A packing plant for mineral and metal powders wants to stop stacking bags by hand. We will build and sell a palletizing robot arm with a fork gripper for such lines, 120 a year.

1. Lift 80 kg under the gripper, one bag at a time. Bags are up to 350 mm wide, 600 mm long and 80 to 150 mm thick.
2. Place bag centres 1.2 to 2.0 m from the robot's turning axis, from a pallet deck 150 mm above the floor to a finished stack of 1.8 m.
3. Handle 600 bags an hour, with a quarter turn between conveyor and pallet. Repeat a position within 2 mm.
4. Swing through at least 280°, and turn the bag 180° either way.
5. Keep the bag level throughout. Loss of power or air must not drop the arm or the bag.
6. The pick-up conveyor has rollers of 42 mm at 70 mm pitch, 850 mm long, with free space to 120 mm below their tops.
7. The tool face must be ISO 9409-1-125-6-M10, so that customers can fit other hands.
8. Stand on concrete within 900 x 900 mm, stay below 4.0 m in all positions, and weigh at most 1,700 kg with its stand.
9. Run on 380 V three-phase at 14 kW, and air at 0.6 MPa. The control cabinet stands apart.
10. Work indoors in abrasive dust.
11. Cost matters as for a middle-priced machine: neither the cheapest nor a showpiece.

The maker is a general machine builder with metal-cutting, fabrication, sheet-metal, finishing and assembly shops. Foundries, forges, moulders, extruders, gear and spring makers, heat treaters, electronics firms and the usual component dealers supply it.

**Design reasoning**

**Where the wrist has to go**

The gripper hangs about 450 mm below the tool face, and the tool face 230 mm below the wrist pivot. Opening forks also dip about 53 mm. The wrist therefore works between roughly 880 and 2,450 mm above the floor. The shoulder goes in the middle of that, at 1,660 mm, on a welded pedestal.

Links of 1,200 and 1,360 mm reach a bag centre at 2.0 m on the lowest layer with the lower arm leaning about 65°. At the full 85° they reach about 2.7 m there.

**Keeping the bag level without a motor**

A powered wrist-tilt axis would need another motor and brake at the end of the forearm, and a fault could tip the bag. Two parallelograms tie the wrist to the turntable instead, so it stays level without power.

The front parallelogram's short side is 362 mm. The forearm is kept between 15° above and 115° below level, at least 24° from either dead centre. With a 1 g sideways push, load and gripper put an estimated 1,000 N m on the wrist. The rod then carries 1,000 / (0.362 x sin 24°) = 6.8 kN. Sealed pairs of 32007 tapered bearings take this offset load at four pivots.

**Driving the elbow directly**

An elbow motor on the turntable with a push rod would take about 70 kg off the elbow. At 40° of lean that saves 70 x 9.81 x 0.77 = 530 N m at the shoulder, but it adds another long linkage and its pivots. I put the drive in the elbow.

Wrist, gripper and bag weigh about 197 kg, so they need 197 x 9.81 x 1.36 = 2,630 N m with the forearm level. The forearm's own weight comes on top. The drive gives 3,700 N m.

**The shoulder needs help**

With the load out and the forearm level, the shoulder carries an estimated 6,840 N m at 40° of lean. A 4.4 kW motor gives 28.4 x 192.75 x 0.85 = 4,650 N m, and its reducer is rated at 4,900.

A counterweight giving the missing 2,210 N m on a 0.6 m lever would weigh 2,210 / (9.81 x 0.6 x sin 40°) = 584 kg. That breaks the mass limit. A spring balancer of about 66 kg does the same work. Two barrels with three nested springs each pull on a 160 mm crank, with 17 kN at dead centre and 33 kN at full lean. The drive keeps 4,630 N m, which leaves almost no margin.

The lower arm hangs on the reducer's main bearing alone. Balancer and weight tilt it with an estimated 5.2 to 10.5 kN m against 11 rated, and waist acceleration adds to that. The controller therefore limits waist torque to 4,800 N m up to 40° of lean, and to 2,300 at 70°. The 10.5 has to be confirmed with weighed parts before release.

**Waist and tool axis**

Cables must rise through the waist, so its reducer is hollow and the motor stands beside it. Gears of 25 and 98 teeth make the ratio 35.61 x 98 / 25 = 139.6. The motor could give 28.4 x 139.6 x 0.8 = 3,170 N m; the axis is rated at 3,100, inside the reducer's 3,136. Tooth play of 0.24 mm at the gear becomes 0.24 / 122.5 / 35.61 x 2,000 = 0.11 mm at 2 m.

The tool axis has a 1.3 kW motor and an 81:1 reducer, rated at 400 N m.

**Forks that stay shut**

Suction leaks on dusty, porous bags, and side clamps alone squeeze a soft one. Eight 11 mm fingers a side pass between the rollers, with (70 - 42 - 11) / 2 = 8.5 mm on each flank. At their lowest they sweep at most about 105 mm below the roller tops. The side plates stand 396 mm apart and are scalloped over the rollers. A press plate holds the bag down, with 168 mm below it when up and 68 mm when down.

A tandem cylinder pushes each fork with 3,620 N on an effective lever of 63.7 mm, which holds 231 N m. Its end lock holds 3,450 N, or 220 N m, without air. Bag, press and a 1 g swing ask for an estimated 209. The valves stay put when power fails.

**Plate, not castings**

At 120 a year, patterns for several large castings are hard to repay, and every change of length needs new ones. Pedestal, turntable, arms and wrist are welded plate and tube: S235 where stiffness governs, mostly S355 in the moving links. The lower arm is a box of 196 x 140 mm with 10 mm walls. The drive's peak of 11,600 N m and the balancer's 5,300 give 16.9 million / 340,000 mm³ = 50 MPa; the welds' fatigue has yet to be worked out.

Welding distorts, so the base, turntable, arms and wrist are stress-relieved before their reducer seats are cut. Pins, flanges and adapters are turned. Most gripper plates are aluminium, because every kilogram there loads all the axes.

Reducers, servo motors, bearings, cylinders, valves and seals are bought.

**Cables from the base to the gripper**

Five cables rise through a 68 mm bore. A grommet on the turntable grips them, so they twist in the tube and not at their plugs. One conduit and one air tube run along the arm. Across the elbow they bow outward with an estimated 786 mm between clamps, where full lean needs 724; this is to be tried on the first arm. A recoil coil in the pedestal feeds air to the turning part, and coils behind the spindle allow a full tool turn each way.

**Building and servicing it**

The pedestal is anchored first. Base, waist reducer, turntable, lower arm, forearm and wrist follow, and then the links. The table's cable clamp goes on before the balancer covers it. The gripper is built on a bench and bolted up through access holes in its lower plates.

Two M12 jacking threads in the balancer's cover unload its crosshead pin for removal. Brake-release buttons sit under the junction box's lid, so nobody drops the arm by chance.

**Check against the brief**

- Load, 80 kg: met on rated torque within the placing range, by calculation. The shoulder's drive works hardest on the top layer at 2.0 m, where the lower arm leans about 11° and the balancer, near dead centre, hardly helps: it needs an estimated 4,200 of its 4,650 N m. With the forearm level at 40° of lean, which reaches beyond the placing range, it is to be tested: the shoulder has only 20 N m to spare there, which 1 kg of fork latches would use up with 9.81 x (0.77 + 1.36) = 21 N m. A full load must then be kept out of that reach.
- Bag sizes: met, with 396 mm between side plates, 68 to 168 mm under the press and fingers along 7 x 70 + 11 = 501 mm of the length.
- Placing range: met at both heights and both distances, with -31 to 65° of lean (limits -40 and 85), at least 32° at the elbow (limit 25) and the forearm 10 to 105° below level (limit 115).
- 600 bags an hour: to be tested. Two quarter turns at 85°/s take 2.1 s before ramps and two fork strokes 1 s, which leaves 2.9 s of the 6 s. The waist limit makes far corners slow, so their cycle has to be worked out first.
- Repeat within 2 mm: to be tested.
- Swing and bag turn: met, 330° and ±360°.
- Level bag: missed. The linkage keeps it level without power, but a break at the elbow pin or the crank could tip it. Pin, bearings, crank and rear link have to be sized for the elbow drive's peak on the forearm's upper stop.
- Power or air loss: missed. Brakes hold the arm, which is to be tested, and 220 N m holds each fork against 209. The margin is thin. Each fork needs a spring-closed latch, released by the opening air, that alone holds 2 x 209 = 418 N m. Its place and its weight, which adds to the shoulder's load, have to be worked out.
- Conveyor: met by the fingers, with 8.5 mm beside each and about 105 of the 120 mm in depth, and by the side plates. Where the side plates dip between the rollers, a length of 516 mm would clear the next ones by only 1 mm, and a position may vary by 2 mm. At 508 mm they clear them by (8 x 70 - 42 - 508) / 2 = 5 mm.
- Tool face: met, with six M10 on a 125 mm circle and an 80 mm pilot.
- Floor space: met; the pedestal is 760 mm square, and the junction box stands out slightly above it.
- Height: met, about 3.6 m at the conduit over the wrist.
- Mass: met, an estimated 1,525 kg.
- Supply: air at 0.6 MPa is met; 380 V and 14 kW are to be tested. The motors are rated for 400 V and add up to 14.5 kW, so they must not all run at full power together. The controller caps their joint draw at 14 kW, losses included, which may slow the cycle.
- Dust: missed. Rolling bearings and drives are sealed. An open bush would draw dust in along its rod at every stroke, so the bushes on the balancer's rods have a wiper at their outer end, and those on the press's guides one at each end. The lined pivot bushes of the fork cylinders are still open. They must get seals, and room for these has to be worked out: there is only 0.5 mm between cylinder and lug, and 0.3 mm between clevis and lever. The press cylinder's own two guide rods have no wipers specified yet either, and it must be ordered with them. The whole is then to be tested.
- Cost: not costed; parts and shop hours have to be priced before release.

Still open: the springs reach an estimated 970 MPa at full lean and stand closer to solid than EN 13906 asks. They are wearing parts, and the last 15° of lean should not be used on every cycle. Before release they need longer barrels or a lower lean limit (placing needs 65°), and their fatigue life has to be worked out. Bags are released about 65 mm above the layer below, because the fingers dip as they open, and higher beside bags already laid. Whether the bags stand this drop is to be tried; if not, the fingers must dip less. A hard push against the forearm's upper stop can damage the elbow pin, its bearings and the levelling crank they carry. A break could tip the bag: all three, and the crank's rear link, must bear the elbow drive's peak of 9,300 N m on this stop, which may take a larger eye and a thicker crank.

Open points, not yet in the model that follows:

- Fork latches, longer balancer barrels or a lower lean limit, and an elbow pin, bearings, crank and rear link that bear the upper stop, hold up its release.
- Seals for the fork cylinders' pivot bushes, and wipers on the press cylinder's own guide rods, are due before the dust test.

design.py (build123d, millimetres) builds the pieces and their assembly, and ends with product, the parts list, where each made piece names the folder of its shop programs. Its other words: bodies: what moves as one, the first standing still; joins: how the copies of a body hold; joints: a tree, each at 0 in the pose drawn; loops: pins that close a linkage; couples: gears, screws, belts and cables; springs: their two ends; cables: drawn only; order: each copy with the way it comes from, and how far; show: about six seconds of the product at work; stands: false if it is held, hung or bolted down; mounted: what a wall, door or bench holds; carries: the load of its use; yearly: how many are made in a year; spec: the ratings, loads, sizes and flows of such a product; drives: what moves each axis; tools: tool points with their payload; unit: two parts of one bought reducer or screw. Part 1 of 6:

FILE: design.py
"""Four-axis bag palletizer on a pedestal, with a fork gripper."""
import math
from functools import cache

from build123d import *


# ---------------------------------------------------------------- Axes
# The arm's pieces are laid out in side view: x rearward, y up, and a depth that grows toward the near side.
WAIST_TURN, LEAN, HANG = 20, 23, 19.3  # waist off the pedestal's axis, lower arm forward of upright, forearm forward of plumb
SHOULDER = Vector(-270, 1660)
ARM_LENGTH, FOREARM_LENGTH = 1200, 1360
REAR_SIDE, FRONT_SIDE = Vector(445, 245), Vector(-280, 230)  # the short sides of the two parallelograms
TOOL_AHEAD, TOOL_DROP = 200, 230  # from the wrist pivot to the tool flange
WAIST_RANGE, LEAN_RANGE, ELBOW_RANGE = 165, (-40, 85), (25, 155)  # the last is the angle between lower arm and forearm
FOREARM_RANGE = (-115, 15)  # against the level: the controller's coupled limit, 24 degrees short of either dead centre of the front parallelogram
PLAY, GRIP, WELD_GAP = 0.04, 0.05, 0.4  # on the diameter of a pilot, of a pressed ring, and of a boss in its cut hole
BUSH_ROOM = 0.06  # a bronze bush's bore is this much over size, and loses 0.04 of it when it is pressed in
EDGE_BREAK = 0.4  # on the plates' cut edges that a hand meets
FACED = 1  # the faces that reducers are bolted to are milled this deep after welding and stress relief

# ---------------------------------------------------------------- Pedestal and base
PLATE, PLATE_T = 760, 20
SEAT_STOCK = 25  # the pedestal's top plate and the base plate are cut this thick, and their meeting faces are milled flat after welding and stress relief
COLUMN, POST, POST_LENGTH = 570, 120, 920
RAIL_HEIGHT, RAIL_WIDTH, SLAT_WIDTH, SLAT_DEPTH, SLAT_SETBACK = 150, 100, 150, 80, 10
GUSSET, GUSSET_T, GUSSET_Y = [(0, 0), (88, 0), (88, 28), (8, 140), (0, 140)], 12, 190
ANCHORS = [(335, 245), (345, 315), (295, 345)]  # in each corner
SEAT_BOLTS, SEAT_DOWELS = [(345, 300), (300, 345)], [(-345, 245), (345, -245)]
CORNER_BOLTS, CORNER_WAY = [(205, 205)], 40  # inside the walls' corners and over the posts, so that the overturning moment passes the flat feet by
CABLE_WAY, LEAD_WAY, DRAIN_AT = 300, (325, -10), (0, 150)
LIFT_AT = [(300, 300)]  # in each foot, for an M20 eye bolt: the folded robot hangs in a four-leg sling from a spreader
RING_SCREWS_RELIEF = 16  # holes in the deck under the seat ring's threads, into which the tap and the screws run out
BASE, BASE_HEIGHT, BASE_NOTCH = 510, 190, 440
SEAT_Z = 2 * PLATE_T + POST_LENGTH
DECK_Z = SEAT_Z + 2 * PLATE_T + BASE_HEIGHT
HATCH, HATCH_T, HATCH_LAP = (240, 100), 3, 22  # a hand hole to the harness, in the far wall
HATCH_SCREWS = [(x, y) for x in (-110, 0, 110) for y in (-61, 61)]
RING_D, RING_T, RING_FACE = 470, 20, 19.5  # its top is ground flat after welding
ZERO_POST, ZERO_POST_D, ZERO_POST_HEIGHT, ZERO_PIN, ZERO_TURN = (232, 158), 44, 65, 12, 14
BOX, BOX_DEPTH, BOX_AT = 200, 125, (175, 1100)  # the junction box; along its wall, clear of the seat bolts, and above the floor
BOX_SCREWS, BOX_WAY, BOX_WAY_D = [(-85, -55), (-85, 50), (5, -55), (5, 50)], (-45, -5), 62
BOX_PLUGS, LID_SCREW = [(32, 72), (-14, 56), (-58, 56)], 90  # height and stand-out of the three entries
BOARD, BOARD_AT, BOARD_HOLES = (70, 150), (57, 0), [(x, y) for x in (-30, 30) for y in (-70, 22, 70)]
CELL_AT, CELL_PEGS = (15, 19), [(-6, 2.75), (6, 49.25)]  # the backup cell's holder
BOARD_PLUGS = [(-24, 48), (-24, -8), (-24, -56), (14, -62)]  # brake supply and upper commands, brakes, encoder backup, lower commands
TERMINAL_SCREWS, EARTH_AT, EARTH_REACH = [(-45, -80), (-45, 80)], (-88, 8), 10
AIR_UNIT_Z, PLUG_Z, SLAT_SCREWS = 565, 340, [(-40, 0), (40, 0)]
AIR_WAY, AIR_WAY_D = (-205, 1050), 32
RECOIL, RECOIL_WAY, RECOIL_CLIP = ((15, -135, 42), 32, 36, 12.5), (66, -163), (110, -174)  # start, radius, pitch and turns; its bush in the top plate, and its anchor

# ---------------------------------------------------------------- Drives but for the waist ring
LARGE_MOTOR = dict(frame=180, pilot=114.3, circle=200, screw=12, flange=18, stator=185, brake=45, encoder=40, shaft=35, out=65, key=(10, 8, 50), end=8)
SMALL_MOTOR = dict(frame=130, pilot=110, circle=145, screw=8, flange=12, stator=112, brake=35, encoder=38, shaft=22, out=50, key=(6, 6, 36), end=5)
# Solid cycloidal reducers; lengths run from the output face.
SHOULDER_GEAR = dict(ratio=192.75, flange=325, pilot=272, carrier=255, seat=57, rim=26, length=131, circle=300, screws=28, screw=12, nose=100, rear=180)
ELBOW_GEAR = dict(ratio=162, flange=295, pilot=246, carrier=230, seat=55, rim=26, length=125, circle=272, screws=24, screw=12, nose=100, rear=180)
TOOL_GEAR = dict(ratio=81, flange=159, pilot=133, carrier=122, seat=38, rim=14, length=66, circle=146, screws=16, screw=6, nose=50, rear=60)
ADAPTER_D, ADAPTER_T, ADAPTER_CIRCLE, PLUG_DEPTH = 246, 35, 222, 8.5
SHOULDER_PORT, ELBOW_PORT = (105, 165), (78, 172)  # grease ports at the output end, by radius and angle; they lie lowest with the arm a little forward
TOOL_ADAPTER_D, TOOL_ADAPTER_T, TOOL_PLUG_DEPTH = 168, 22, 2.5
# Hollow waist reducer; heights run from the deck.
WAIST_RATIO, WAIST_D, WAIST_PILOT, WAIST_CIRCLE, WAIST_TOP = 35.61, 460, 400, 428, 65
WAIST_PORTS, WAIST_PORT_Z = (225, 270), 40  # grease plugs in the ring
CARRIER_D, CARRIER_TOP, CARRIER_NOSE, CARRIER_CIRCLE = 350, 95, 170, 316
CARRIER_ANGLES, CARRIER_DOWEL = (0, 20, 40, 60, 120, 140, 160, 180, 230, 250, 270, 290, 310), 280
MODULE, PINION_TEETH, WHEEL_TEETH, BACKLASH, WHEEL_WIDTH = 2.5, 25, 98, 0.12, 25
GEAR_CENTRES = MODULE * (PINION_TEETH + WHEEL_TEETH) / 2
WHEEL_Z, WHEEL_BORE, WHEEL_CIRCLE, WHEEL_WEB = 123, 107, 128, 15
THIN_BEARING, LOWER_BEARING_Z = (100, 125, 13), 35  # 6820
TUBE_D, TUBE_BORE, TUBE_LENGTH, TUBE_CIRCLE = 80, 68, 198, 108
TUBE_FLANGE, TUBE_FLANGE_T, GASKET_T, GASKET_SET = 124, 8, 1, 0.8  # the gasket as cut, and as squeezed
GEAR_ROOM, PINION_ROOM, GEAR_ROOM_DEPTH, PINION_LENGTH = 256, 80, 34, 66
COVER_PLATE, COVER_T, COVER_LAND = 40, 39, 308  # the cover is ground on both faces, and lies on a land that is milled into the table
WAVE_SPRING, WAVE_ROOM, WAVES = (114, 124, 0.8), 3, 4  # it presses the upper 6820's sliding outer ring, and takes up 1 mm either way
COVER_D, COVER_WIDTH, COVER_REACH, COVER_PLUGS = 304, 196, 275, [(-112, 0), (112, 0)]
COVER_PIN_D, COVER_PINS = 10, [(-138, -24), (0, 255)]  # they centre the cover's bearing on the reducer
TWIST_D, TWIST_T, TWIST_RISE, TWIST_SCREWS = 74, 20, 16, [(-74, 0), (74, 0)]  # the plate that grips the harness over the cable tube

# ---------------------------------------------------------------- Turntable
TABLE_Z, TABLE_T, TABLE_CORNER = DECK_Z + CARRIER_TOP, 60, 3
TABLE_TOP = TABLE_Z + TABLE_T
LAND_Z = TABLE_TOP - FACED
TAB_X = -268  # the far cheek's tab lies against a square stretch of the table's front edge, and the foot's weld runs down and round it
TABLE = [(-170, -320), (232, -320), (232, 290), (-195, 290), (TAB_X, -25), (TAB_X, -105), (-280, -170)]
TABLE_TOOLING = [(-160, 230), (-190, -190), (80, -250), (190, 255)]
FAR_CHEEK_DEPTH, FAR_CHEEK_T, CHEEK_R = 38, 50, 168
NEAR_CHEEK_DEPTH, NEAR_CHEEK_T, HORN_R = 295, 20, 48
TRUNNION, TRUNNION_BOSS, TRUNNION_SPIGOT, TRUNNION_BOSS_T = Vector(245, 1650), 140, (80, 30), 17
FAR_CHEEK = [(-100, 1805), (268, 1716), (300, 1610), (232, 1345), (160, 1345), (160, 1535), (-60, 1535), (-60, 1472), (-160, 1445), (-160, 1345),
             (TAB_X, 1345), (TAB_X, 1322), (-322, 1322), (-322, 1355), (-376, 1482), (-385, 1500), (-440, 1512)]  # the shoulder's two stop faces close it
CHEEK_TOOLING = [(-250, 1400), (-60, 1740), (150, 1690), (200, 1450)]
CHEEK_LIFTS = (70, 220)  # along its top edge, for two M16 eye bolts
NEAR_CHEEK = [(-100, 1345), (232, 1345), (298, 1615), (284, 1700), (220, 1919), (131, 1924)]
HORN_SEAT = 54.98  # M7, for a GE35 spherical bearing
CHEEK_RIB, CHEEK_RIB_X, TIE_HEIGHT = [(0, 0), (190, 0), (190, 20), (20, 135), (0, 135)], (-215, 185), 70
TIE_EAR, TIE_WAY = (54, 120), (27, 93)  # beside the near cheek, for the air tube's bush
DOUBLER, DOUBLER_T, PAD_AT, PAD_ANGLE = [(-352, 1470), (-305, 1365), (-175, 1455), (-230, 1480)], 3, (-200, 1415), 34
ZERO_R, ZERO_ANGLE, ZERO_LUG = 206, 215, 22  # the shoulder's zeroing holes meet with the arm upright

# ---------------------------------------------------------------- End stops: each buffer meets a flat face squarely, and behind it steel bears the drive's peak and the load
WAIST_STOP, LEAN_STOPS, ELBOW_STOPS = 166, (-42, 87), (23, 157)
BUFFER, WAIST_BUFFER = (40, 15, 10), (25, 15, 8)  # diameter, length and stud
STOP, STOP_BUFFER_Z = (45, 50, 60), 38  # the elbow's two welded blocks
STOP_POST_R, STOP_POST_ANGLE, STOP_POST_HEIGHT, STOP_POST_BUFFER_Z = 265, 124, 92, 80  # on the deck
DOG, DOG_T, DOG_SCREWS = (222, 290), 25, [(243, 0), (274, 0)]  # under the table
DOG_PLACES = (0, -30, -60, 120, 150)  # tapped, so that the dog or a second one can narrow the waist's range
STRIKER, STRIKER_T, STRIKER_ANGLE, STRIKER_SPAN, STRIKER_BUFFER_Z = (176, 216), 50, 11, 15, 21  # on the lower arm's far side; it runs round the far cheek's edge
OPEN_STOP_R, OPEN_STOP_LUG, FOLD_STOP_AT = 182, [(120, -12), (210, 9), (210, 71)], 520  # on the forearm's root; and where its underside folds onto the other block
# A post on the forearm's root meets a block behind the crank when the forearm rises to LEVEL_STOP, 22 degrees short of the front parallelogram's dead centre.
# The other dead centre can't be reached, as the wrist would lie in the base.
LEVEL_STOP, LEVEL_STOP_R, LEVEL_BLOCK_ANGLE = 17, 185, 53
LEVEL_POST_HEIGHT, LEVEL_BUFFER_Z, LEVEL_LUG = 116, 96, [(213, 71), (105, 76)]
LEVEL_BLOCK = (40, 45, 86)

# ---------------------------------------------------------------- Lower arm: x along it, y toward its front
ARM_FAR, ARM_NEAR, ARM_WALL, END_WALL, FOOT_WALL, HUB_T, HEAD_T = 95, 235, 10, 20, 30, 50, 60
ARM_FRONT, ARM_REAR, ARM_FOOT, ARM_NECK, ARM_KINK, ARM_FLARE, ARM_BEND_R = 128, -68, 150, 1050, 815, 17, 20
ARM_HEEL = -118  # the foot wall reaches this far to the rear, under the whole of the bridge's strut
HUB_R, HEAD_R, COLLAR_D, ELBOW_FLANGE_D, ELBOW_FLANGE_T = 164, 155, 296, 236, 40
CRANK_PIN, CRANK_LUG, BRIDGE_T = Vector(-31, -157), 42, 25
BRIDGE = [(ARM_FOOT, 118), (125, 100), (132, 41), (44, 16), (-20, -20), (-45, -45), (-42, -95), (-70, -141), (-20, -198), (10, -203), (ARM_FOOT, ARM_HEEL)]
BRIDGE_WINDOW, BRIDGE_FILLET, WINDOW_FILLET = [(135, -19), (133, -69), (102, -112), (54, -135), (26, -72), (72, -16)], 15, 20
BRIDGE_RIB, BRIDGE_RIB_T = [(0, 0), (ARM_FOOT, 0), (ARM_FOOT, 10), (0, 3)], 12  # along the middle strut
HUB_TOOLING, HEAD_TOOLING = [(126, 66), (-126, 72), (-104, -102), (104, -102)], [(-128, 90), (-128, -90), (122, -56)]
HEAD_LUG, HEAD_EAR, HEAD_EAR_ANGLE = (-91, 174), [(-40, -145), (-53, -196), (-85, -200), (-135, -178), (-150, -134)], 255
ELBOW_ZERO = 97  # the elbow's zeroing holes meet at this angle between the arms
ARM_CLAMPS = [(412, 34), (792, 38)]

# ---------------------------------------------------------------- Forearm: x along it, y toward its underside
FORE_HALF, FORE_WALL = 80, 6
FORE_ROOT_HALF, FORE_TIP_HALF, FORE_START, ROOT_R, ROOT_T = 145, 52, 180, 150, 40
FORE_SLOPE = math.degrees(math.atan2(FORE_ROOT_HALF - FORE_TIP_HALF, FOREARM_LENGTH))
TIP_D, TIP_WALL, TIP_HALF, PLUG_T, TIP_LUG, WEB_LENGTH = 110, 8, 86, 24, (-25, 84), 1134
FORE_PADS, FORE_PEG = [(243, 0), (345, 0)], 507
FORE_CLAMPS, FORE_BOX, FORE_BOX_SCREWS = [(700, -20), (1030, -10)], (340, -10), [(-68, 0), (68, 0)]
ROOT_TOOLING, LUG_TOOLING = [(163, 70), (163, -70), (163, 0)], (150, 72)
ROOT_RIB, ROOT_RIB_T = [(0, 0), (68, 0), (68, 12), (12, 116), (0, 116)], 20  # from the root plate to the far edge of the end wall, in line with the webs

# ---------------------------------------------------------------- Levelling links and their pivots
EYE_D, EYE_LENGTH, EYE_GAP = 104, 54, 2
TAPER, SEAL, SEAL_ROOM, SPACER_T, LOCKNUT = (35, 62, 18), (42, 55, 7), 8, 4, (30, 44, 11)  # 32007, lip seal, GUK M30 x 1.5
JOURNAL = TAPER[0] + 0.02  # ground to m5
CUP_WIDTH, CAGE_ROOM, WRIST_SHIM = 14, 58.5, (50, 61.8, 0.5)
CAP_D, CAP_CIRCLE, CAP_T, CAP_SPIGOT, CAP_BOSS = 88, 75, 10, 6, (62, 4)
PIN_FLANGE, PIN_FLANGE_T, PIN_CIRCLE, SHORT_BOSS, LONG_BOSS = 88, 14, 66, 40, 81
FRONT_BOSS_D, FRONT_BOSS_RECESS, REAR_BOSS_D, HORN_BOSS_D = 118, 16, 100, 92
FRONT_BOSS_HOLE = (52, -110)  # in its rim, by radius and angle
CRANK_DEPTH, CRANK_T = 246, 25
CRANK_BACK = [(-245, 275), (-140, 208), (88, 162), (405, 283)]
CRANK_BELLY = [(445, 245), (420, 196), (40, 2), (-40, -5), (-265, 176), (-280, 230)]
CRANK_HOLES, CRANK_CLAMP, CRANK_CLAMP_ANGLE = [((97, 125), 12), ((66, 50), 20)], (-160, 195), 40
LINK_BOW, LINK_WIDTH, LINK_T, LINK_START = 150, 84, 25, 75
LINK_DEPTH = NEAR_CHEEK_DEPTH + NEAR_CHEEK_T / 2
FORK_T, FORK_WIDTH, FORK_LENGTH, FORK_ANGLE = 20, 80, 125, -25
FORK_GAP = LINK_T + WELD_GAP  # the cheeks are welded on a gauge block, so that the horn's bearing slides in
LINK_HOLES, ROD_HOLES = [(177, -76), (623, -150)], [(244, 0), (816, 0), (1116, 0)]
ROD_WIDTH, ROD_FLARE, ROD_T = 44, 62, 20
PLAIN_PIN, PLAIN_FLANGE, PLAIN_CIRCLE = 35, 76, 58

# ---------------------------------------------------------------- Wrist
WRIST_HALF, WRIST_T, WRIST_FRONT, WRIST_FLOOR, FLOOR_T = 100, 12, -322, -100, 30
LEDGE, LEDGE_T, LEDGE_RELIEF, FLOOR_GAP = (224, 38), 19, 174, 1  # the floor is machined by itself, and bolted under a ledge on each side
LEDGE_SCREWS, LEDGE_PIN = [(-92, 78), (92, 78)], [(68, 80)]
WRIST_SIDE = [(-322, 230), (-322, -100), (-125, -100), (-125, -142), (32, -64), (43, 58), (-246, 276)]
WRIST_R, WRIST_HORN_R, WRIST_LUG, WRIST_HOLE = 73, 58, (40, -78), (-60, -62)
WRIST_BOSS_D, WRIST_BOSS_T, WRIST_CIRCLE, WRIST_JACK_CIRCLE, WRIST_SHAFT = 122, 32, 106, 78, 226
WALL_HEIGHT, WALL_T, CONDUIT_Z = 235, 10, -20
HORN_TIE_D, HORN_TIE_WALL, HORN_TIE_NOTCH = 102, 4, (20, 124)  # the notch, by its floor and its length, lets the tool motor in and out
WRIST_WINDOW_D, WRIST_WINDOW_AT = 170, (-190, 70)  # in the far side, for a hand to reach the tool motor's plugs
SKIRT_D, SKIRT_LENGTH = 146, 50
TOOL_ZERO_PIN, TOOL_ZERO_ANGLE, TOOL_ZERO_Z = 6, 255, -135  # a pin through the skirt into the spindle masters the tool axis
SPINDLE_D, SPINDLE_LENGTH, SPINDLE_CIRCLE, NECK_D, NECK_CIRCLE = 124, 70, 108, 92, 60
SPINDLE_SLOT, SPINDLE_SLOT_DEPTH, SPINDLE_SLOT_LEAD = (10, 8 + PLAY), 12, 0.5  # radial, so that the carrier's pilot centres the spindle and its dowel only clocks it
FLANGE_D, FLANGE_T, FLANGE_CIRCLE, FLANGE_PILOT = 160, 23, 125, 80  # ISO 9409-1-125-6-M10

# ---------------------------------------------------------------- Balancer: z along its barrels, from the trunnions
BALANCER_DEPTH, BARREL_D, BARREL_WALL, BARREL_PITCH = 168, 140, 4, 152  # cold-drawn tube, EN 10305-1; it lies as close to the shoulder's main bearing as cheek and hub allow
BARREL_FRONT, BARREL_REAR, BARREL_END, BARREL_END_T = -232, 140, (160, 316), 12
END_SCREWS = [(x, y) for x in (-64, 64) for y in (-143, 0, 143)]
SADDLE_FACE, SADDLE_FROM, SADDLE_LENGTH, TRUNNION_D, TRUNNION_CAP, TRUNNION_CIRCLE = 108, -50, 150, 45, 105, 88
BALL_JOINT, BALL_JOINT_INNER, BALL_JOINT_RELIEF = (35, 55, 20), 25, (48, 23.5)  # GE35UK-2RS, sealed and lined with PTFE fabric
TRUNNION_SHIM = (35.1, 44.8, 2)  # a pack of 0 to 4 mm on each side, picked to bring the rods in line with the crosshead and to leave 0.2 of play
CROSSHEAD_T, CROSSHEAD_BAR, CROSSHEAD_HALF, CROSSHEAD_R, CROSSHEAD_NECK = 40, (40, 75), 98, 48, 56
ROLLER, ROLLER_SHOULDER = (35, 72, 28), 64  # 22207-2RS, sealed and greased for life; 88 kN against 17 to 33
CROSSHEAD_PIN_D, CROSSHEAD_PIN_LENGTH, SPOT_DEPTH = 42, 125, 2  # rods and screws bear on milled seats
PULL_ROD_D, PULL_ROD_LENGTH, ROD_BUSH, ROD_SEAT, PISTON_T, SPRING_SEAT = 25, 390, 32, 14, 16, -230
ROD_WIPER = (PULL_ROD_D, ROD_BUSH, 4)  # in front of the rod's bush, flush with the barrel's head
PISTON_D, PISTON_RING, PISTON_RING_Z = 129, (127.4, 130.4, 9.7), 3  # the rod's bush guides it; the ring's 1.6 of play takes the tube's tolerance and weld distortion
# Three nested springs in each barrel pull 17 kN in all at dead centre, 10 degrees forward, and 33 kN or 5.3 kN m at full lean
# They are of chrome-silicon wire, ground, shot-peened, preset and greased, and the middle one is left-handed, so that the coils can't mesh
OUTER_SPRING = dict(wire=15, outer=128, active_coils=11, free_length=505, hand="right")
MIDDLE_SPRING = dict(wire=11, outer=94, active_coils=15, free_length=495, hand="left")
INNER_SPRING = dict(wire=7.5, outer=64, active_coils=23, free_length=510, hand="right")
SPRINGS, SPRING_STEP = (OUTER_SPRING, MIDDLE_SPRING, INNER_SPRING), 3  # steps on the piston centre each by its bore
# The outer spring is too stocky to buckle. A sleeve between the other two guides half their coils or more, and the rest, at most 3 and 4.4 diameters long when free, are stable
SPRING_GUIDE, SPRING_GUIDE_HOLE, SPRING_RISES = (66, 71, 180), 46, (0, SPRING_STEP, 0)  # the last are the springs' seats above the head's floor

# ---------------------------------------------------------------- Gripper: x along the finger bars, z from the tool flange
TOP_PLATE, HAND_PLATE_T, LOWER_PLATE, LOWER_Z = (296, 250), 12, (270, 480), -135
BEAM, BEAM_FROM, BEAM_LENGTH, BEAM_Y, BEAM_PAD, BEAM_BOLTS, BEAM_CORE = 60, -30, 190, 96, 11, (-16, 120), 15
BEAM_VOID = [(18, 0), (0, 18), (-18, 0), (0, -18)]
FORK_Y, FORK_Z, FORK_SHAFT, LOCK_D = 200, -164, 25, 50  # locking assemblies 25 x 50 x 20 clamp arms and lever to the shaft
BLOCK_T, BLOCK_HALF, BLOCK_SCREW, SWING_X, SWING_T, SWING_R = 20, 38, 29, 137, 20, 35
SWING_ARM = [(-19, -25), (22, -70), (25, -146), (6, -162), (6, -182), (30, -182), (30, -207), (48, -207), (48, -120), (62, -66), (26, 18)]
LEVER_X, LEVER_LENGTH, LEVER_ANGLE, CLEVIS_PIN = 85, 68, 67, 12
LEVER_BUSH, LUG_BUSH = (CLEVIS_PIN, 14, SWING_T), (16, 18, 12)
BAR, BAR_TOP, GUARD_SCREWS, STANDOFF = (520, 30, 25), -182, (-210, 210), (8.7, 12)
FINGERS, FINGER_PITCH, FINGER_D, FINGER_DROP, FINGER_REACH, FINGER_R, FINGER_STUD, FINGER_THREAD = 8, 70, 11, 142, 195, 22, 46, 95
GUARD, GUARD_T, GUARD_TOP, SCALLOP = (508, 140), 2, -113, 50  # its ends clear the next rollers by 5 mm
CYLINDER_AT, CYLINDER_D, CYLINDER_STROKE, LUG, LUG_SCREW = (140, -85), 70, 60, (36, 52, 12), 10
CYLINDER_TAIL, CYLINDER_PORTS, TANDEM_PITCH = 195, (25, 170), 92  # behind the trunnions; the last is from piston to piston
PRESS_Z, PRESS_PLATE, PRESS_T, PRESS_STROKE = -262, (440, 340), 6, 100
PRESS_BODY, PRESS_SPAN, PRESS_RODS, PRESS_WINDOW = (104, 54), (-32, 98), [(-36, 0), (36, 0)], (112, 56)
FLANGE_WAY = 19  # holes by which the flange's screws go in from below, so that the gripper comes off whole
PRESS_FEET, PRESS_SCREWS = [(x, y) for x in (-19, 19) for y in (-36, 36)], [(x, y) for x in (-22, 22) for y in (-13, 13)]
GUIDES, GUIDE_D, GUIDE_LENGTH, GUIDE_BUSH = [(-15, -155), (15, 155)], 16, 260, 26
GUIDE_WIPER = (GUIDE_D, 22, 3)  # one in each end of a guide's bush
FIN, FIN_AT, FIN_SCREWS = [(0, 0), (160, 0), (160, 52), (0, 26)], (20, 110), (25, 135)
HAND_BOX_SCREWS, SENSOR_AT, SENSOR_D = [(126, 62), (126, 92)], (90, -20), 18

# ---------------------------------------------------------------- Cable clamps
CLAMP_T, CLAMP_LENGTH, CLAMP_LEGS = 2, 64, (14, 36, 40, 36, 14)
CLAMP_SCREWS = [(x, y) for x in (-20, 20) for y in (-33, 33)]
CLAMP_BASE, CLAMP_BASE_SCREWS = (122, 80, 8), [(-70, -22), (-70, 22)]
CONDUIT_D, AIR_D, CONDUIT_WAY, AIR_HOLE = 20, 10, (-6, 17), (8, 26)  # across and above the clamp's foot
LEAD_D, POWER_D, ENCODER_D = 14, 12, 8
AIR_COIL, HAND_COIL = ((-82, -173, 45), 34, 12, 3.75), ((-74, -146, -60), 21, 7.5, 5.75)  # start, radius, pitch and turns
SENSOR_COIL = ((172, 144, 12), 14, -9, 4.75)  # behind the hand box; it stretches with the press
FLOOR_CLAMP = (30, -245)  # on the table: it keeps the conduit under the balancer's swing
HARNESS = [(POWER_D, (14, 10)), (ENCODER_D, (-2, 20)), (POWER_D, (14, -10)), (ENCODER_D, (-2, -20)), (CONDUIT_D, (-8, 0))]  # in the grommets at both ends of the waist's twist
TIED = (2, 5, 8, 11, 13)  # the stations where a tie bundles conduit and air tube; the loops at shoulder and elbow have only one each, and flex over their whole length
STAND_AT, STAND_T, STAND_WIDTH, STAND_LEGS, STAND_SCREWS = (-138, 292), 5, 104, (36, 150), [(20, -20), (20, 36)]
STAND_BEND_R, STAND_CLAMP, STAND_CLAMP_ANGLE = 8, (-138, 1450), 105

# ---------------------------------------------------------------- Standard sizes
PITCH = {3: 0.5, 4: 0.7, 5: 0.8, 6: 1, 8: 1.25, 10: 1.5, 12: 1.75, 16: 2, 20: 2.5}
CORE = {3: 2.5, 4: 3.3, 5: 4.2, 6: 5, 8: 6.8, 10: 8.5, 12: 10.2, 16: 14, 20: 17.5}
CLEAR = {3: 3.4, 4: 4.5, 5: 5.5, 6: 6.6, 8: 9, 10: 11, 12: 13.5, 16: 17.5, 20: 22}
HEAD = {3: 5.5, 4: 7, 5: 8.5, 6: 10, 8: 13, 10: 16, 12: 18, 16: 24, 20: 30}
KEY = {3: 2.5, 4: 3, 5: 4, 6: 5, 8: 6, 10: 8, 12: 10, 16: 14, 20: 17}
COUNTERBORE = {6: 11, 8: 15, 10: 18, 12: 20, 16: 26}
COUNTERSINK = {5: 11.2, 6: 13.4}
TOOLING = 7  # holes by which a plate is screwed to the gantry's table, or a weldment to its fixture
CENTRE = [(0, 0)]


# ================================================================ Helpers
def polar(r, angle):
    return r * math.cos(math.radians(angle)), r * math.sin(math.radians(angle))


def ring(d, count, start=0):
    return [polar(d / 2, start + 360 * k / count) for k in range(count)]


def moved(points, to, angle=0):
    return [tuple(Vector(*to) + Vector(*p).rotate(Axis.Z, angle))[:2] for p in points]


def corners(points):
    return [(a * x, b * y) for a in (-1, 1) for b in (-1, 1) for x, y in points]


def groups(start, *rows):
    """The three groups of screws in a cycloidal reducer's carrier; a row is (radius, count, degrees between)."""
    return [polar(r, start + 120 * g + step * (k - (count - 1) / 2)) for g in range(3) for r, count, step in rows for k in range(count)]


def wedge(radii, angle, setback):
    """An outline about +x, whose flanks stand back from the two radial planes at +-angle."""
    flank = moved([(r, -setback) for r in radii], (0, 0), angle)
    return flank + [(x, -y) for x, y in flank[::-1]]


def face(origin, x, z):
    return Location(Plane(origin, x, z))


def radial(r, angle, z):
    """On a round outside, looking out."""
    return Rot(0, 0, angle) * face((r, 0, z), (0, 1, 0), (1, 0, 0))


def rounds(d, z0, z1, at=CENTRE, mode=Mode.ADD):
    with Locations(*[(x, y, (z0 + z1) / 2) for x, y in at]):
        Cylinder(d / 2, abs(z1 - z0), mode=mode)


def holes(d, z0, z1, at=CENTRE):
    rounds(d, z0, z1, at, Mode.SUBTRACT)


def block(x0, x1, y0, y1, z0, z1, mode=Mode.ADD):
    with Locations(((x0 + x1) / 2, (y0 + y1) / 2, (z0 + z1) / 2)):
        Box(abs(x1 - x0), abs(y1 - y0), abs(z1 - z0), mode=mode)


def tapped(m, mouth, end, at=CENTRE):
    """Blind threads from mouth to end, drilled three pitches deeper."""
    holes(m, mouth, end, at)
    holes(CORE[m], end, end + math.copysign(3 * PITCH[m], end - mouth), at)


def grease_way(t, port):
    """Through a plate t thick, tapped M10 at the top for its plug."""
    holes(CORE[10], 0, t, [polar(*port)])
    holes(10, t, t - 14, [polar(*port)])


def sunk(m, mouth, end, at):
    """Clearance holes with a counterbore for a socket screw's head."""
    holes(CLEAR[m], mouth, end, at)
    holes(COUNTERBORE[m], mouth, mouth + math.copysign(m + 1, end - mouth), at)


def seat(d, mouth, end, at=(0, 0), lead=1):
    """A bore with its lead-in chamfer."""
    holes(d, mouth, end, [at])
    radii = (d / 2, d / 2 + lead) if mouth > end else (d / 2 + lead, d / 2)
    with Locations((*at, mouth + math.copysign(lead / 2, end - mouth))):
        Cone(*radii, lead, mode=Mode.SUBTRACT)


def countersunk(m, mouth, end, at):
    for spot in at:
        seat(CLEAR[m], mouth, end, spot, (COUNTERSINK[m] - CLEAR[m]) / 2)


def faced_seat(flange, pilot, mouth, end, at=(0, 0)):
    """A milled face for a reducer's flange, with the bore for its pilot."""
    floor = mouth + math.copysign(FACED, end - mouth)
    holes(flange + 1, mouth, floor, [at])
    seat(pilot, floor, end, at)


def discs(d, at=CENTRE, mode=Mode.ADD):
    with Locations(*[tuple(p)[:2] for p in at]):
        Circle(d / 2, mode=mode)


def section(*points, edge=0.5):
    """Half a turned section from its (diameter, z) corners; edges that stand out are chamfered."""
    spots, outline = [Vector(d / 2, z) for d, z in points], []
    turn = sum(a.cross(b).Z for a, b in zip(spots, spots[1:] + spots[:1]))
    for a, b, c in zip(spots[-1:] + spots[:-1], spots, spots[1:] + spots[:1]):
        into, out = (b - a).normalized(), (c - b).normalized()
        square = into.cross(out).Z * math.copysign(1, turn) > 0.99 and b.X > 0 and min((b - a).length, (c - b).length) > 2.1 * edge > 0
        outline += [b - into * edge, b + out * edge] if square else [b]
    with BuildSketch(Plane.XZ, mode=Mode.PRIVATE) as half:
        Polygon(*outline, align=None)
    return half.sketch


def tube_section(bore, d, length, edge=0.5):
    return section((bore, 0), (d, 0), (d, length), (bore, length), edge=edge)


def bent_section(t, r, legs, angles):
    """A bent strip seen from its edge: straight legs, and between them bends of inside radius r, positive upward."""
    at, way, up = Vector(0, 0), Vector(1, 0), Vector(0, 1)
    with BuildSketch(Plane.XZ, mode=Mode.PRIVATE) as side:
        with BuildLine():
            Line(at, at + up * t)
            for leg, angle in zip(legs, [*angles, 0]):
                for level in (0, t):
                    Line(at + up * level, at + up * level + way * leg)
                at += way * leg
                if angle:
                    centre = at + up * (r + t if angle > 0 else -r)
                    for level in (0, t):
                        ThreePointArc(*[centre + (at + up * level - centre).rotate(Axis.Z, angle * k) for k in (0, 0.5, 1)])
                    at, way, up = centre + (at - centre).rotate(Axis.Z, angle), way.rotate(Axis.Z, angle), up.rotate(Axis.Z, angle)
            Line(at, at + up * t)
        make_face()
    return side.sketch


def gear_outline(teeth):
    """Involute teeth of 20 degrees, the first on +x."""
    pitch = MODULE * teeth / 2
    base, tip, root = pitch * math.cos(math.radians(20)), pitch + MODULE, pitch - 1.25 * MODULE
    involute = lambda r: math.degrees(math.tan(math.acos(base / r)) - math.acos(base / r))
    half = lambda r: math.degrees((math.pi * MODULE / 2 - BACKLASH) / (2 * pitch)) + involute(pitch) - involute(max(r, base))
    radii = (max(base, root), pitch, tip)
    with BuildSketch(mode=Mode.PRIVATE) as gear:
        with BuildLine():
            for k in range(teeth):
                middle, step = 360 * k / teeth, 360 / teeth
                for side in (-1, 1):
                    ThreePointArc(*[polar(r, middle + side * half(r)) for r in radii])
                    if root < base:
                        Line(polar(root, middle + side * half(root)), polar(base, middle + side * half(base)))
                Line(polar(tip, middle - half(tip)), polar(tip, middle + half(tip)))
                Line(polar(root, middle + half(root)), polar(root, middle + step - half(root)))
        make_face()
    return gear.sketch


def fore_half(x):
    return FORE_ROOT_HALF - x * math.tan(math.radians(FORE_SLOPE))


# ================================================================ Hole patterns and places that follow from the sizes
ELBOW = SHOULDER + Vector(*polar(ARM_LENGTH, 90 + LEAN))
WRIST = ELBOW + Vector(*polar(FOREARM_LENGTH, 270 - HANG))
HORN = SHOULDER + REAR_SIDE
PULL_PIN = SHOULDER + CRANK_PIN.rotate(Axis.Z, 90 + LEAN)
PULL = TRUNNION - PULL_PIN
PISTON_Z = CROSSHEAD_BAR[1] - SPOT_DEPTH + PULL_ROD_LENGTH + ROD_SEAT - PULL.length
SPRING_LENGTHS = [PISTON_Z - k * SPRING_STEP - SPRING_SEAT - rise for k, rise in enumerate(SPRING_RISES)]
SPRING_PILOTS = [spring["outer"] - 2 * spring["wire"] - 1 for spring in SPRINGS]
TOOL_FACE = WRIST_FLOOR + FLOOR_T - FACED - TOOL_GEAR["seat"]
BARRELS = [(0, -BARREL_PITCH / 2), (0, BARREL_PITCH / 2)]
RING_TOOLING = ring(WAIST_CIRCLE + 12, 4)
RING_SCREWS = ring(WAIST_CIRCLE, 16, 11.25)
# Both trunnions are alike, so the far saddle's face lies as far from its trunnion's flange as the near one's does.
SADDLE_GAP = NEAR_CHEEK_DEPTH + NEAR_CHEEK_T + TRUNNION_BOSS_T - BALANCER_DEPTH - SADDLE_FACE
FAR_SADDLE_FACE = BALANCER_DEPTH - FAR_CHEEK_DEPTH - SADDLE_GAP
TRUNNION_SHANK = SADDLE_GAP - (BALL_JOINT_INNER - BALL_JOINT[2]) / 2 - TRUNNION_SHIM[2]
TRUNNION_TIP = TRUNNION_SHANK + TRUNNION_SHIM[2] + BALL_JOINT_INNER - 1.5
CROSSHEAD_SPACER = BALANCER_DEPTH - ROLLER[2] / 2 - ARM_FAR - HUB_T
CROSSHEAD_PIN_SHOULDER = ARM_NEAR - BALANCER_DEPTH - ROLLER[2] / 2
CARRIER_SCREWS = [polar(CARRIER_CIRCLE / 2, a) for a in CARRIER_ANGLES]
CARRIER_PIN = [polar(CARRIER_CIRCLE / 2, CARRIER_DOWEL)]
MOTOR_AT = (0, GEAR_CENTRES)
COVER_SCREWS = [polar(140, a) for a in (10, 30, 150, 170, 240, 260, 300)] + [(-60, 260), (60, 260)]
HUB_SCREWS, HUB_PIN = groups(-37, (112, 4, 13), (86, 3, 16)), [polar(100, 143)]
HEAD_SCREWS, HEAD_PIN = groups(20, (101, 5, 14), (74, 2, 20)), [polar(90, 80)]
SPINDLE_SCREWS, SPINDLE_PIN = ring(SPINDLE_CIRCLE, 12), [polar(40, 0)]
NECK_SCREWS, FLANGE_SCREWS, FLANGE_PIN = ring(NECK_CIRCLE, 6, 30), ring(FLANGE_CIRCLE, 6), [(0, FLANGE_CIRCLE / 2)]
ADAPTER_SCREWS, PIN_SCREWS, CAP_SCREWS = ring(ADAPTER_CIRCLE, 8, 22.5), ring(PIN_CIRCLE, 4, 65), ring(CAP_CIRCLE, 4, 30)
PLAIN_SCREWS, TRUNNION_SCREWS, WRIST_SCREWS = ring(PLAIN_CIRCLE, 3, 30), ring(TRUNNION_CIRCLE, 4), ring(WRIST_CIRCLE, 6)
DOG_ANGLE = STOP_POST_ANGLE + 180
DOG_HOLES = [p for place in DOG_PLACES for p in moved(DOG_SCREWS, (0, 0), DOG_ANGLE + place)]
CHEEK_STOPS = [90 + lean + STRIKER_ANGLE + way * STRIKER_SPAN for way, lean in zip((-1, 1), LEAN_STOPS)]
OPEN_STOP_ANGLE = HEAD_EAR_ANGLE + ELBOW_STOPS[1] - 180
LEVEL_POST_ANGLE = LEVEL_BLOCK_ANGLE + LEVEL_STOP + 180
FLOOR_SCREWS, FLOOR_PINS = ([p for turn in (0, 180) for p in moved(at, (0, 0), turn)] for at in (LEDGE_SCREWS, LEDGE_PIN))
ARM_NECK_REAR = ARM_REAR - (ARM_NECK - END_WALL - ARM_KINK) * math.tan(math.radians(ARM_FLARE))
ARM_BOX = ARM_FOOT + FOOT_WALL
REAR_WEB_FLAT = ARM_KINK - ARM_BOX - ARM_BEND_R * math.tan(math.radians(ARM_FLARE / 2))
# The rear web's inner edge butts on the neck wall, and its square end leaves the vee for a full-penetration weld.
REAR_WEB_LEGS = (REAR_WEB_FLAT, (ARM_NECK - END_WALL - ARM_BOX - REAR_WEB_FLAT - (ARM_BEND_R + ARM_WALL) * math.sin(math.radians(ARM_FLARE))) / math.cos(math.radians(ARM_FLARE)))
FORE_WALL_HALF = round(fore_half(FORE_START + END_WALL))
FINGER_X = [(k - (FINGERS - 1) / 2) * FINGER_PITCH for k in range(FINGERS)]
HAND_BOLTS = [(s * x, -s * BEAM_Y) for s in (1, -1) for x in BEAM_BOLTS]
BEAM_CORES = corners([(BEAM_CORE, BEAM_CORE)])
BLOCK_SCREWS = corners([(LOWER_PLATE[0] / 2 - BLOCK_T / 2, FORK_Y + s * BLOCK_SCREW) for s in (-1, 1)])
LUG_X = [LEVER_X + s * (CYLINDER_D / 2 + 0.5 + LUG[2] / 2) for s in (-1, 1)]
LUG_SCREWS = [(s * x, s * (CYLINDER_AT[0] + k * LUG_SCREW)) for s in (1, -1) for x in LUG_X for k in (-1, 1)]
LEVER_PIN = polar(LEVER_LENGTH, LEVER_ANGLE)
PUSH = Vector(0, -FORK_Y - LEVER_PIN[0] - CYLINDER_AT[0], FORK_Z + LEVER_PIN[1] - CYLINDER_AT[1])  # from a cylinder's trunnions to its lever
FORK_SHAFT_LENGTH = 2 * (SWING_X + SWING_T)
HATCH_AT = (0, BASE_HEIGHT / 2)
FOOT_SCREW_Z = BAR_TOP - BAR[2] / 2
POST_HEIGHT = -HAND_PLATE_T - BEAM_PAD - BEAM - (LOWER_Z + HAND_PLATE_T)


def case_screws(gear):
    return ring(gear["circle"], gear["screws"], 180 / gear["screws"])


def motor_screws(motor):
    return ring(motor["circle"], 4, 45)


# ================================================================ Pedestal and base
def make_floor_plate():
    with BuildPart() as plate:
        with BuildSketch():
            RectangleRounded(PLATE, PLATE, 10)
        extrude(amount=PLATE_T)
        holes(24, 0, PLATE_T, corners(ANCHORS))
        holes(6, 0, PLATE_T, [RECOIL_CLIP])
        holes(TOOLING, 0, PLATE_T, corners(CORNER_BOLTS))  # under the posts, which they also drain
        holes(CABLE_WAY, 0, PLATE_T)
    return plate.part


def make_top_plate():
    with BuildPart() as plate:
        with BuildSketch():
            RectangleRounded(PLATE, PLATE, 10)
        extrude(amount=PLATE_T)
        holes(CLEAR[20], 0, PLATE_T, corners(SEAT_BOLTS))
        holes(16, 0, PLATE_T, SEAT_DOWELS)
        holes(20, 0, PLATE_T, corners(CORNER_BOLTS))  # tapped
        holes(CABLE_WAY, 0, PLATE_T)
        holes(TUBE_BORE, 0, PLATE_T, [LEAD_WAY])  # takes an edge bush
        holes(CLEAR[20], 0, PLATE_T, corners(LIFT_AT))  # clear the eye bolts' tips
        holes(AIR_WAY_D, 0, PLATE_T, [RECOIL_WAY])
    return plate.part


def box_section(width, height, wall):
    with BuildSketch(mode=Mode.PRIVATE) as tube:
        RectangleRounded(width, height, wall + 4)
        RectangleRounded(width - 2 * wall, height - 2 * wall, 4, mode=Mode.SUBTRACT)
    return tube.sketch


def make_post():
    with BuildPart() as post:
        extrude(box_section(POST, POST, 8), POST_LENGTH)
    return post.part


def make_rail():
    with BuildPart() as rail:
        extrude(box_section(RAIL_WIDTH, RAIL_HEIGHT, 6), COLUMN - 2 * POST)
    return rail.part


def make_slat(service=False):
    with BuildPart() as slat:
        extrude(box_section(SLAT_DEPTH, SLAT_WIDTH, 6), POST_LENGTH - 2 * RAIL_HEIGHT)
        for height in (AIR_UNIT_Z, PLUG_Z) if service else ():
            with Locations(face((SLAT_DEPTH / 2, 0, height - PLATE_T - RAIL_HEIGHT), (0, 1, 0), (1, 0, 0))):
                holes(6, 0, -6, SLAT_SCREWS)
    return slat.part


def make_service_slat():
    """The slat that carries the air unit and the cabinet's plug."""
    return make_slat(service=True)


def make_gusset():
    with BuildPart() as gusset:
        with BuildSketch():
            Polygon(*GUSSET, align=None)
        extrude(amount=GUSSET_T)
    return gusset.part


def make_base_plate():
    with BuildPart() as plate:
        with BuildSketch():
            RectangleRounded(PLATE, PLATE, 10)
            with PolarLocations(PLATE / 2, 4):  # notches leave four feet
                RectangleRounded(PLATE - BASE + 10, BASE_NOTCH, 10, mode=Mode.SUBTRACT)
        extrude(amount=PLATE_T)
        holes(CLEAR[20], 0, PLATE_T, corners(SEAT_BOLTS + CORNER_BOLTS))
        holes(16, 0, PLATE_T, SEAT_DOWELS)
        holes(20, 0, PLATE_T, corners(LIFT_AT))  # tapped
        holes(CABLE_WAY + 120, 0, PLATE_T)
    return plate.part


def make_base_wall(rear=False, far=False):
    with BuildPart() as wall:
        block(PLATE_T - BASE / 2, BASE / 2, 0, BASE_HEIGHT, 0, PLATE_T)
        if rear:
            with Locations((0, -SEAT_Z - PLATE_T)):
                holes(6, 0, PLATE_T, moved([*BOX_SCREWS, EARTH_AT], BOX_AT))
                holes(BOX_WAY_D, 0, PLATE_T, moved([BOX_WAY], BOX_AT))
                holes(AIR_WAY_D, 0, PLATE_T, [AIR_WAY])
        if far:
            with BuildSketch():
                with Locations(HATCH_AT):
                    RectangleRounded(*HATCH, 25)
            extrude(amount=PLATE_T, mode=Mode.SUBTRACT)
            holes(6, 0, PLATE_T, moved(HATCH_SCREWS, HATCH_AT))
    return wall.part


def make_rear_wall():
    return make_base_wall(rear=True)


def make_far_wall():
    return make_base_wall(far=True)


def make_hatch():
    with BuildPart() as hatch:
        with BuildSketch():
            RectangleRounded(HATCH[0] + 2 * HATCH_LAP, HATCH[1] + 2 * HATCH_LAP, 10)
        extrude(amount=HATCH_T)
        holes(CLEAR[6], 0, HATCH_T, HATCH_SCREWS)
    return hatch.part


def make_deck():
    with BuildPart() as deck:
        block(-BASE / 2, BASE / 2, -BASE / 2, BASE / 2, 0, PLATE_T)
        seat(TUBE_D + 2 * PLAY, PLATE_T, 0)  # centres the cable tube under its seal
        holes(CORNER_WAY, 0, PLATE_T, corners(CORNER_BOLTS))
        holes(RING_SCREWS_RELIEF, 0, PLATE_T, RING_SCREWS)
        holes(10, 0, PLATE_T, [DRAIN_AT])  # the waist's grease drains here, and is reached through the hatch
        tapped(6, PLATE_T, PLATE_T - 12, ring(TUBE_CIRCLE, 4, 45))
        holes(TOOLING, 0, PLATE_T, RING_TOOLING)
    return deck.part

def make_seat_ring():
    with BuildPart() as seat_ring:
        rounds(RING_D, 0, RING_FACE)
        seat(WAIST_PILOT, RING_FACE, 0)
        holes(12, 0, RING_FACE, RING_SCREWS)
        holes(TOOLING, 0, RING_FACE, RING_TOOLING)
    return seat_ring.part


def make_zero_post():
    """A pin dropped through the turntable into this post masters the waist, ZERO_TURN off the pedestal's axis."""
    with BuildPart() as post:
        revolve(tube_section(0, ZERO_POST_D, ZERO_POST_HEIGHT, 1), Axis.Z)
        holes(ZERO_PIN, ZERO_POST_HEIGHT, ZERO_POST_HEIGHT - 25)
    return post.part


def stop_post_faces():
    return [face((0, way * STOP[1] / 2, STOP_POST_BUFFER_Z), (1, 0, 0), (0, way, 0)) for way in (-1, 1)]


def make_stop_post():
    wide, long, _ = STOP
    with BuildPart() as post:
        block(-wide / 2, wide / 2, -long / 2, long / 2, 0, STOP_POST_HEIGHT)
        with Locations(*stop_post_faces()):
            tapped(WAIST_BUFFER[2], 0, -15)
    return post.part


def make_cable_tube():  # ground, as the gear cover's lip seal runs on it
    with BuildPart() as tube:
        rounds(TUBE_D, -10, TUBE_LENGTH)
        holes(TUBE_BORE, -10, TUBE_LENGTH)
    return tube.part


def make_tube_flange(t=TUBE_FLANGE_T):  # welded on its upper side only, so that it lies flat on the gasket
    with BuildPart() as flange:
        rounds(TUBE_FLANGE, 0, t)
        holes(TUBE_D + WELD_GAP, 0, t)
        holes(CLEAR[6], 0, t, ring(TUBE_CIRCLE, 4, 45))
    return flange.part


def make_service_board():  # brake release and encoder backup
    with BuildPart() as board:
        with BuildSketch():
            Rectangle(*BOARD)
        extrude(amount=1.6)
        holes(3.2, 0, 1.6, BOARD_HOLES)
        holes(2.6, 0, 1.6, moved(CELL_PEGS, CELL_AT))
    return board.part


# ================================================================ Turntable and waist gearing
def make_table():
    land = TABLE_T - FACED
    with BuildPart() as table:
        with BuildSketch() as plan:
            Polygon(*TABLE, align=None)
            fillet(plan.vertices(), TABLE_CORNER)
        extrude(amount=TABLE_T)
        holes(COVER_LAND, TABLE_T, land, [*CENTRE, MOTOR_AT])
        holes(GEAR_ROOM, TABLE_T, TABLE_T - GEAR_ROOM_DEPTH)  # the gears run in grease here
        holes(PINION_ROOM, TABLE_T, TABLE_T - GEAR_ROOM_DEPTH, [MOTOR_AT])
        faced_seat(CARRIER_D, CARRIER_NOSE, 0, TABLE_T)
        holes(CLEAR[12], 0, TABLE_T, CARRIER_SCREWS)
        holes(COUNTERBORE[12], TABLE_T, land - 13, CARRIER_SCREWS)
        holes(12, 0, TABLE_T, CARRIER_PIN + moved([ZERO_POST], (0, 0), ZERO_TURN))
        holes(COVER_PIN_D, 0, TABLE_T, COVER_PINS)
        tapped(16, 0, 27, DOG_HOLES)
        tapped(8, land, land - 18, COVER_SCREWS)
        tapped(8, TABLE_T, TABLE_T - 18, [(STAND_AT[0] + b, a - STAND_AT[1]) for a, b in STAND_SCREWS])
        tapped(5, TABLE_T, TABLE_T - 12, moved(CLAMP_SCREWS, FLOOR_CLAMP))
        holes(TOOLING, 0, TABLE_T, TABLE_TOOLING)
    return table.part


def make_waist_dog():
    with BuildPart() as dog:
        with BuildSketch():
            Polygon(*wedge(DOG, 180 - WAIST_STOP, STOP[1] / 2 + WAIST_BUFFER[1]), align=None)
        extrude(amount=DOG_T)
        sunk(16, DOG_T, 0, DOG_SCREWS)
    return dog.part


def make_far_cheek():
    (rear, front), inner, outer = CHEEK_STOPS, CHEEK_R - 10, STRIKER[1]
    top = (Vector(*FAR_CHEEK[1]) - Vector(*FAR_CHEEK[0])).normalized()
    with BuildPart() as cheek:
        with BuildSketch():
            Polygon(*FAR_CHEEK, *moved([polar(outer, front), polar(inner, front), polar(inner, rear), polar(outer, rear)], SHOULDER), align=None)
            discs(2 * CHEEK_R, [SHOULDER])
            discs(TRUNNION_BOSS, [TRUNNION])
        extrude(amount=FAR_CHEEK_T)
        faced_seat(SHOULDER_GEAR["flange"], SHOULDER_GEAR["pilot"], 0, FAR_CHEEK_T, tuple(SHOULDER)[:2])
        seat(TRUNNION_D, 0, FAR_CHEEK_T, tuple(TRUNNION)[:2])
        tapped(12, 0, 28, moved(case_screws(SHOULDER_GEAR), SHOULDER))
        tapped(6, 0, 14, moved(TRUNNION_SCREWS, TRUNNION))
        holes(20, 0, FAR_CHEEK_T, moved([polar(ZERO_R, ZERO_ANGLE)], SHOULDER))
        holes(TOOLING, 0, FAR_CHEEK_T, CHEEK_TOOLING)
        with Locations(face((*FAR_CHEEK[0], FAR_CHEEK_T / 2), top, (-top.Y, top.X, 0))):
            tapped(16, 0, -28, [(x, 0) for x in CHEEK_LIFTS])
    return cheek.part


def make_near_cheek():
    with BuildPart() as cheek:
        with BuildSketch():
            Polygon(*NEAR_CHEEK, align=None)
            discs(2 * HORN_R + WELD_GAP, [HORN], Mode.SUBTRACT)
            discs(TRUNNION_BOSS - 10, [TRUNNION])
        extrude(amount=NEAR_CHEEK_T)
        holes(TRUNNION_SPIGOT[0] + WELD_GAP, 0, NEAR_CHEEK_T, [tuple(TRUNNION)[:2]])
        holes(TOOLING, 0, NEAR_CHEEK_T, moved(ring((TRUNNION_BOSS + TRUNNION_SPIGOT[0]) / 2, 3, 60), TRUNNION))  # under the boss's flange
    return cheek.part


def make_horn_ring():
    with BuildPart() as horn:
        revolve(tube_section(HORN_SEAT, 2 * HORN_R, NEAR_CHEEK_T, 1), Axis.Z)
    return horn.part


def make_trunnion_boss():
    spigot, reach = TRUNNION_SPIGOT
    with BuildPart() as boss:
        revolve(section((TRUNNION_D, -reach), (spigot, -reach), (spigot, 0), (TRUNNION_BOSS, 0), (TRUNNION_BOSS, TRUNNION_BOSS_T), (TRUNNION_D, TRUNNION_BOSS_T), edge=1), Axis.Z)
        tapped(6, TRUNNION_BOSS_T, TRUNNION_BOSS_T - 12, ring(TRUNNION_CIRCLE, 4))
    return boss.part


def make_cheek_rib():
    with BuildPart() as rib:
        with BuildSketch():
            Polygon(*CHEEK_RIB, align=None)
        extrude(amount=PLATE_T)
    return rib.part


def make_cheek_tie():
    with BuildPart() as tie:
        block(0, NEAR_CHEEK_DEPTH - FAR_CHEEK_DEPTH - FAR_CHEEK_T, 0, TIE_HEIGHT, 0, PLATE_T)
        block(0, TIE_EAR[0], 0, TIE_EAR[1], 0, PLATE_T)
        holes(AIR_WAY_D, 0, PLATE_T, [TIE_WAY])
    return tie.part


def make_doubler():
    with BuildPart() as doubler:
        with BuildSketch():
            Polygon(*DOUBLER, align=None)
        extrude(amount=DOUBLER_T)
    return doubler.part


def make_cheek_pad():
    with BuildPart() as pad:
        block(-30, 30, -12, 12, 0, 6)
        holes(8, 0, 6, [(-17, 0), (17, 0)])
    return pad.part


def make_gear_cover():
    bore, outside, width = THIN_BEARING
    with BuildPart() as cover:
        with BuildSketch():
            Circle(COVER_D / 2)
            with Locations((0, COVER_REACH / 2)):
                RectangleRounded(COVER_WIDTH, COVER_REACH, 20)
        extrude(amount=COVER_T)
        seat(outside, 0, FACED + width + WAVE_ROOM)  # H7: the bearing's outer ring slides in it
        holes(bore, 0, COVER_T)  # takes the tube's lip seal
        seat(LARGE_MOTOR["pilot"], COVER_T, COVER_T - 6, MOTOR_AT)
        holes(72, 0, COVER_T, [MOTOR_AT])
        tapped(12, COVER_T, COVER_T - 26, moved(motor_screws(LARGE_MOTOR), MOTOR_AT))
        holes(CLEAR[8], 0, COVER_T, COVER_SCREWS)
        holes(COVER_PIN_D, 0, COVER_T, COVER_PINS)
        holes(10, 0, COVER_T, COVER_PLUGS)  # vent and overflow, while grease is pumped in at the ring
        tapped(8, COVER_T, COVER_T - 16, TWIST_SCREWS)
    return cover.part


def make_twist_plate():
    """Its grommet turns the five cables with the table, so that the waist twists them inside the tube and not at their plugs."""
    with BuildPart() as plate:
        with BuildSketch():
            Circle(TWIST_D / 2)
            SlotCenterToCenter(2 * TWIST_SCREWS[1][0], 26)
        extrude(amount=TWIST_T)
        holes(BOX_WAY_D, 0, TWIST_T)
        holes(CLEAR[8], 0, TWIST_T, TWIST_SCREWS)
    return plate.part


def make_centre_gear():
    with BuildPart() as gear:
        extrude(gear_outline(WHEEL_TEETH), WHEEL_WIDTH)
        holes(200, WHEEL_WEB, WHEEL_WIDTH)
        seat(WHEEL_BORE, WHEEL_WEB, 0, lead=0.5)
        holes(CLEAR[8], 0, WHEEL_WEB, ring(WHEEL_CIRCLE, 6))
    return gear.part


def make_pinion():
    shaft, (width, _, _) = LARGE_MOTOR["shaft"], LARGE_MOTOR["key"]
    with BuildPart() as pinion:
        extrude(gear_outline(PINION_TEETH), WHEEL_WIDTH + 2)
        rounds(54, 0, PINION_LENGTH)
        seat(shaft, PINION_LENGTH, 0, lead=0.5)
        block(0, shaft / 2 + 3.3, -width / 2, width / 2, 0, PINION_LENGTH, Mode.SUBTRACT)
        with Locations(face((0, 0, 50), (1, 0, 0), (0, 1, 0))):
            holes(8, 0, 27)
    return pinion.part


def make_stop_block(high=STOP[2], buffer_z=STOP_BUFFER_Z):
    """Its buffer's face lies on y = 0."""
    (wide, long, _), (_, reach, stud) = STOP, BUFFER
    with BuildPart() as stop:
        block(-wide / 2, wide / 2, reach, reach + long, 0, high)
        with Locations(face((0, reach, buffer_z), (1, 0, 0), (0, -1, 0))):
            tapped(stud, 0, -14)
    return stop.part


def make_level_post():
    return make_stop_block(LEVEL_POST_HEIGHT, LEVEL_BUFFER_Z)


def make_level_block():
    """The level post's buffer meets it on y = 0."""
    wide, long, high = LEVEL_BLOCK
    with BuildPart() as stop:
        block(-wide / 2, wide / 2, 0, long, 0, high)
    return stop.part


# ================================================================ Motor adapters
def adapter_ports():
    """Grease that is pumped in at the output end passes the discs and comes out at the upper one; the lower one drains the cup."""
    return [radial(ADAPTER_D / 2, angle, -PLUG_DEPTH) for angle in (90, 270)]


def make_motor_adapter():
    """Between the shoulder's or elbow's reducer and its motor; the motor lies toward -z."""
    spigot, pilot, t = SHOULDER_GEAR["rear"] - PLAY, LARGE_MOTOR["pilot"], ADAPTER_T
    with BuildPart() as adapter:
        revolve(section((160, 8), (spigot, 8), (spigot, 0), (ADAPTER_D, 0), (ADAPTER_D, -t), (pilot, -t), (pilot, 6 - t), (72, 6 - t), (72, 16 - t), (60, 16 - t), (60, -15), (160, -15), edge=1), Axis.Z)
        holes(CLEAR[10], 0, -t, ADAPTER_SCREWS)
        tapped(12, -t, 25 - t, motor_screws(LARGE_MOTOR))
        with Locations(*adapter_ports()):
            holes(10, 0, -14)
            holes(CORE[10], 0, -50)
    return adapter.part
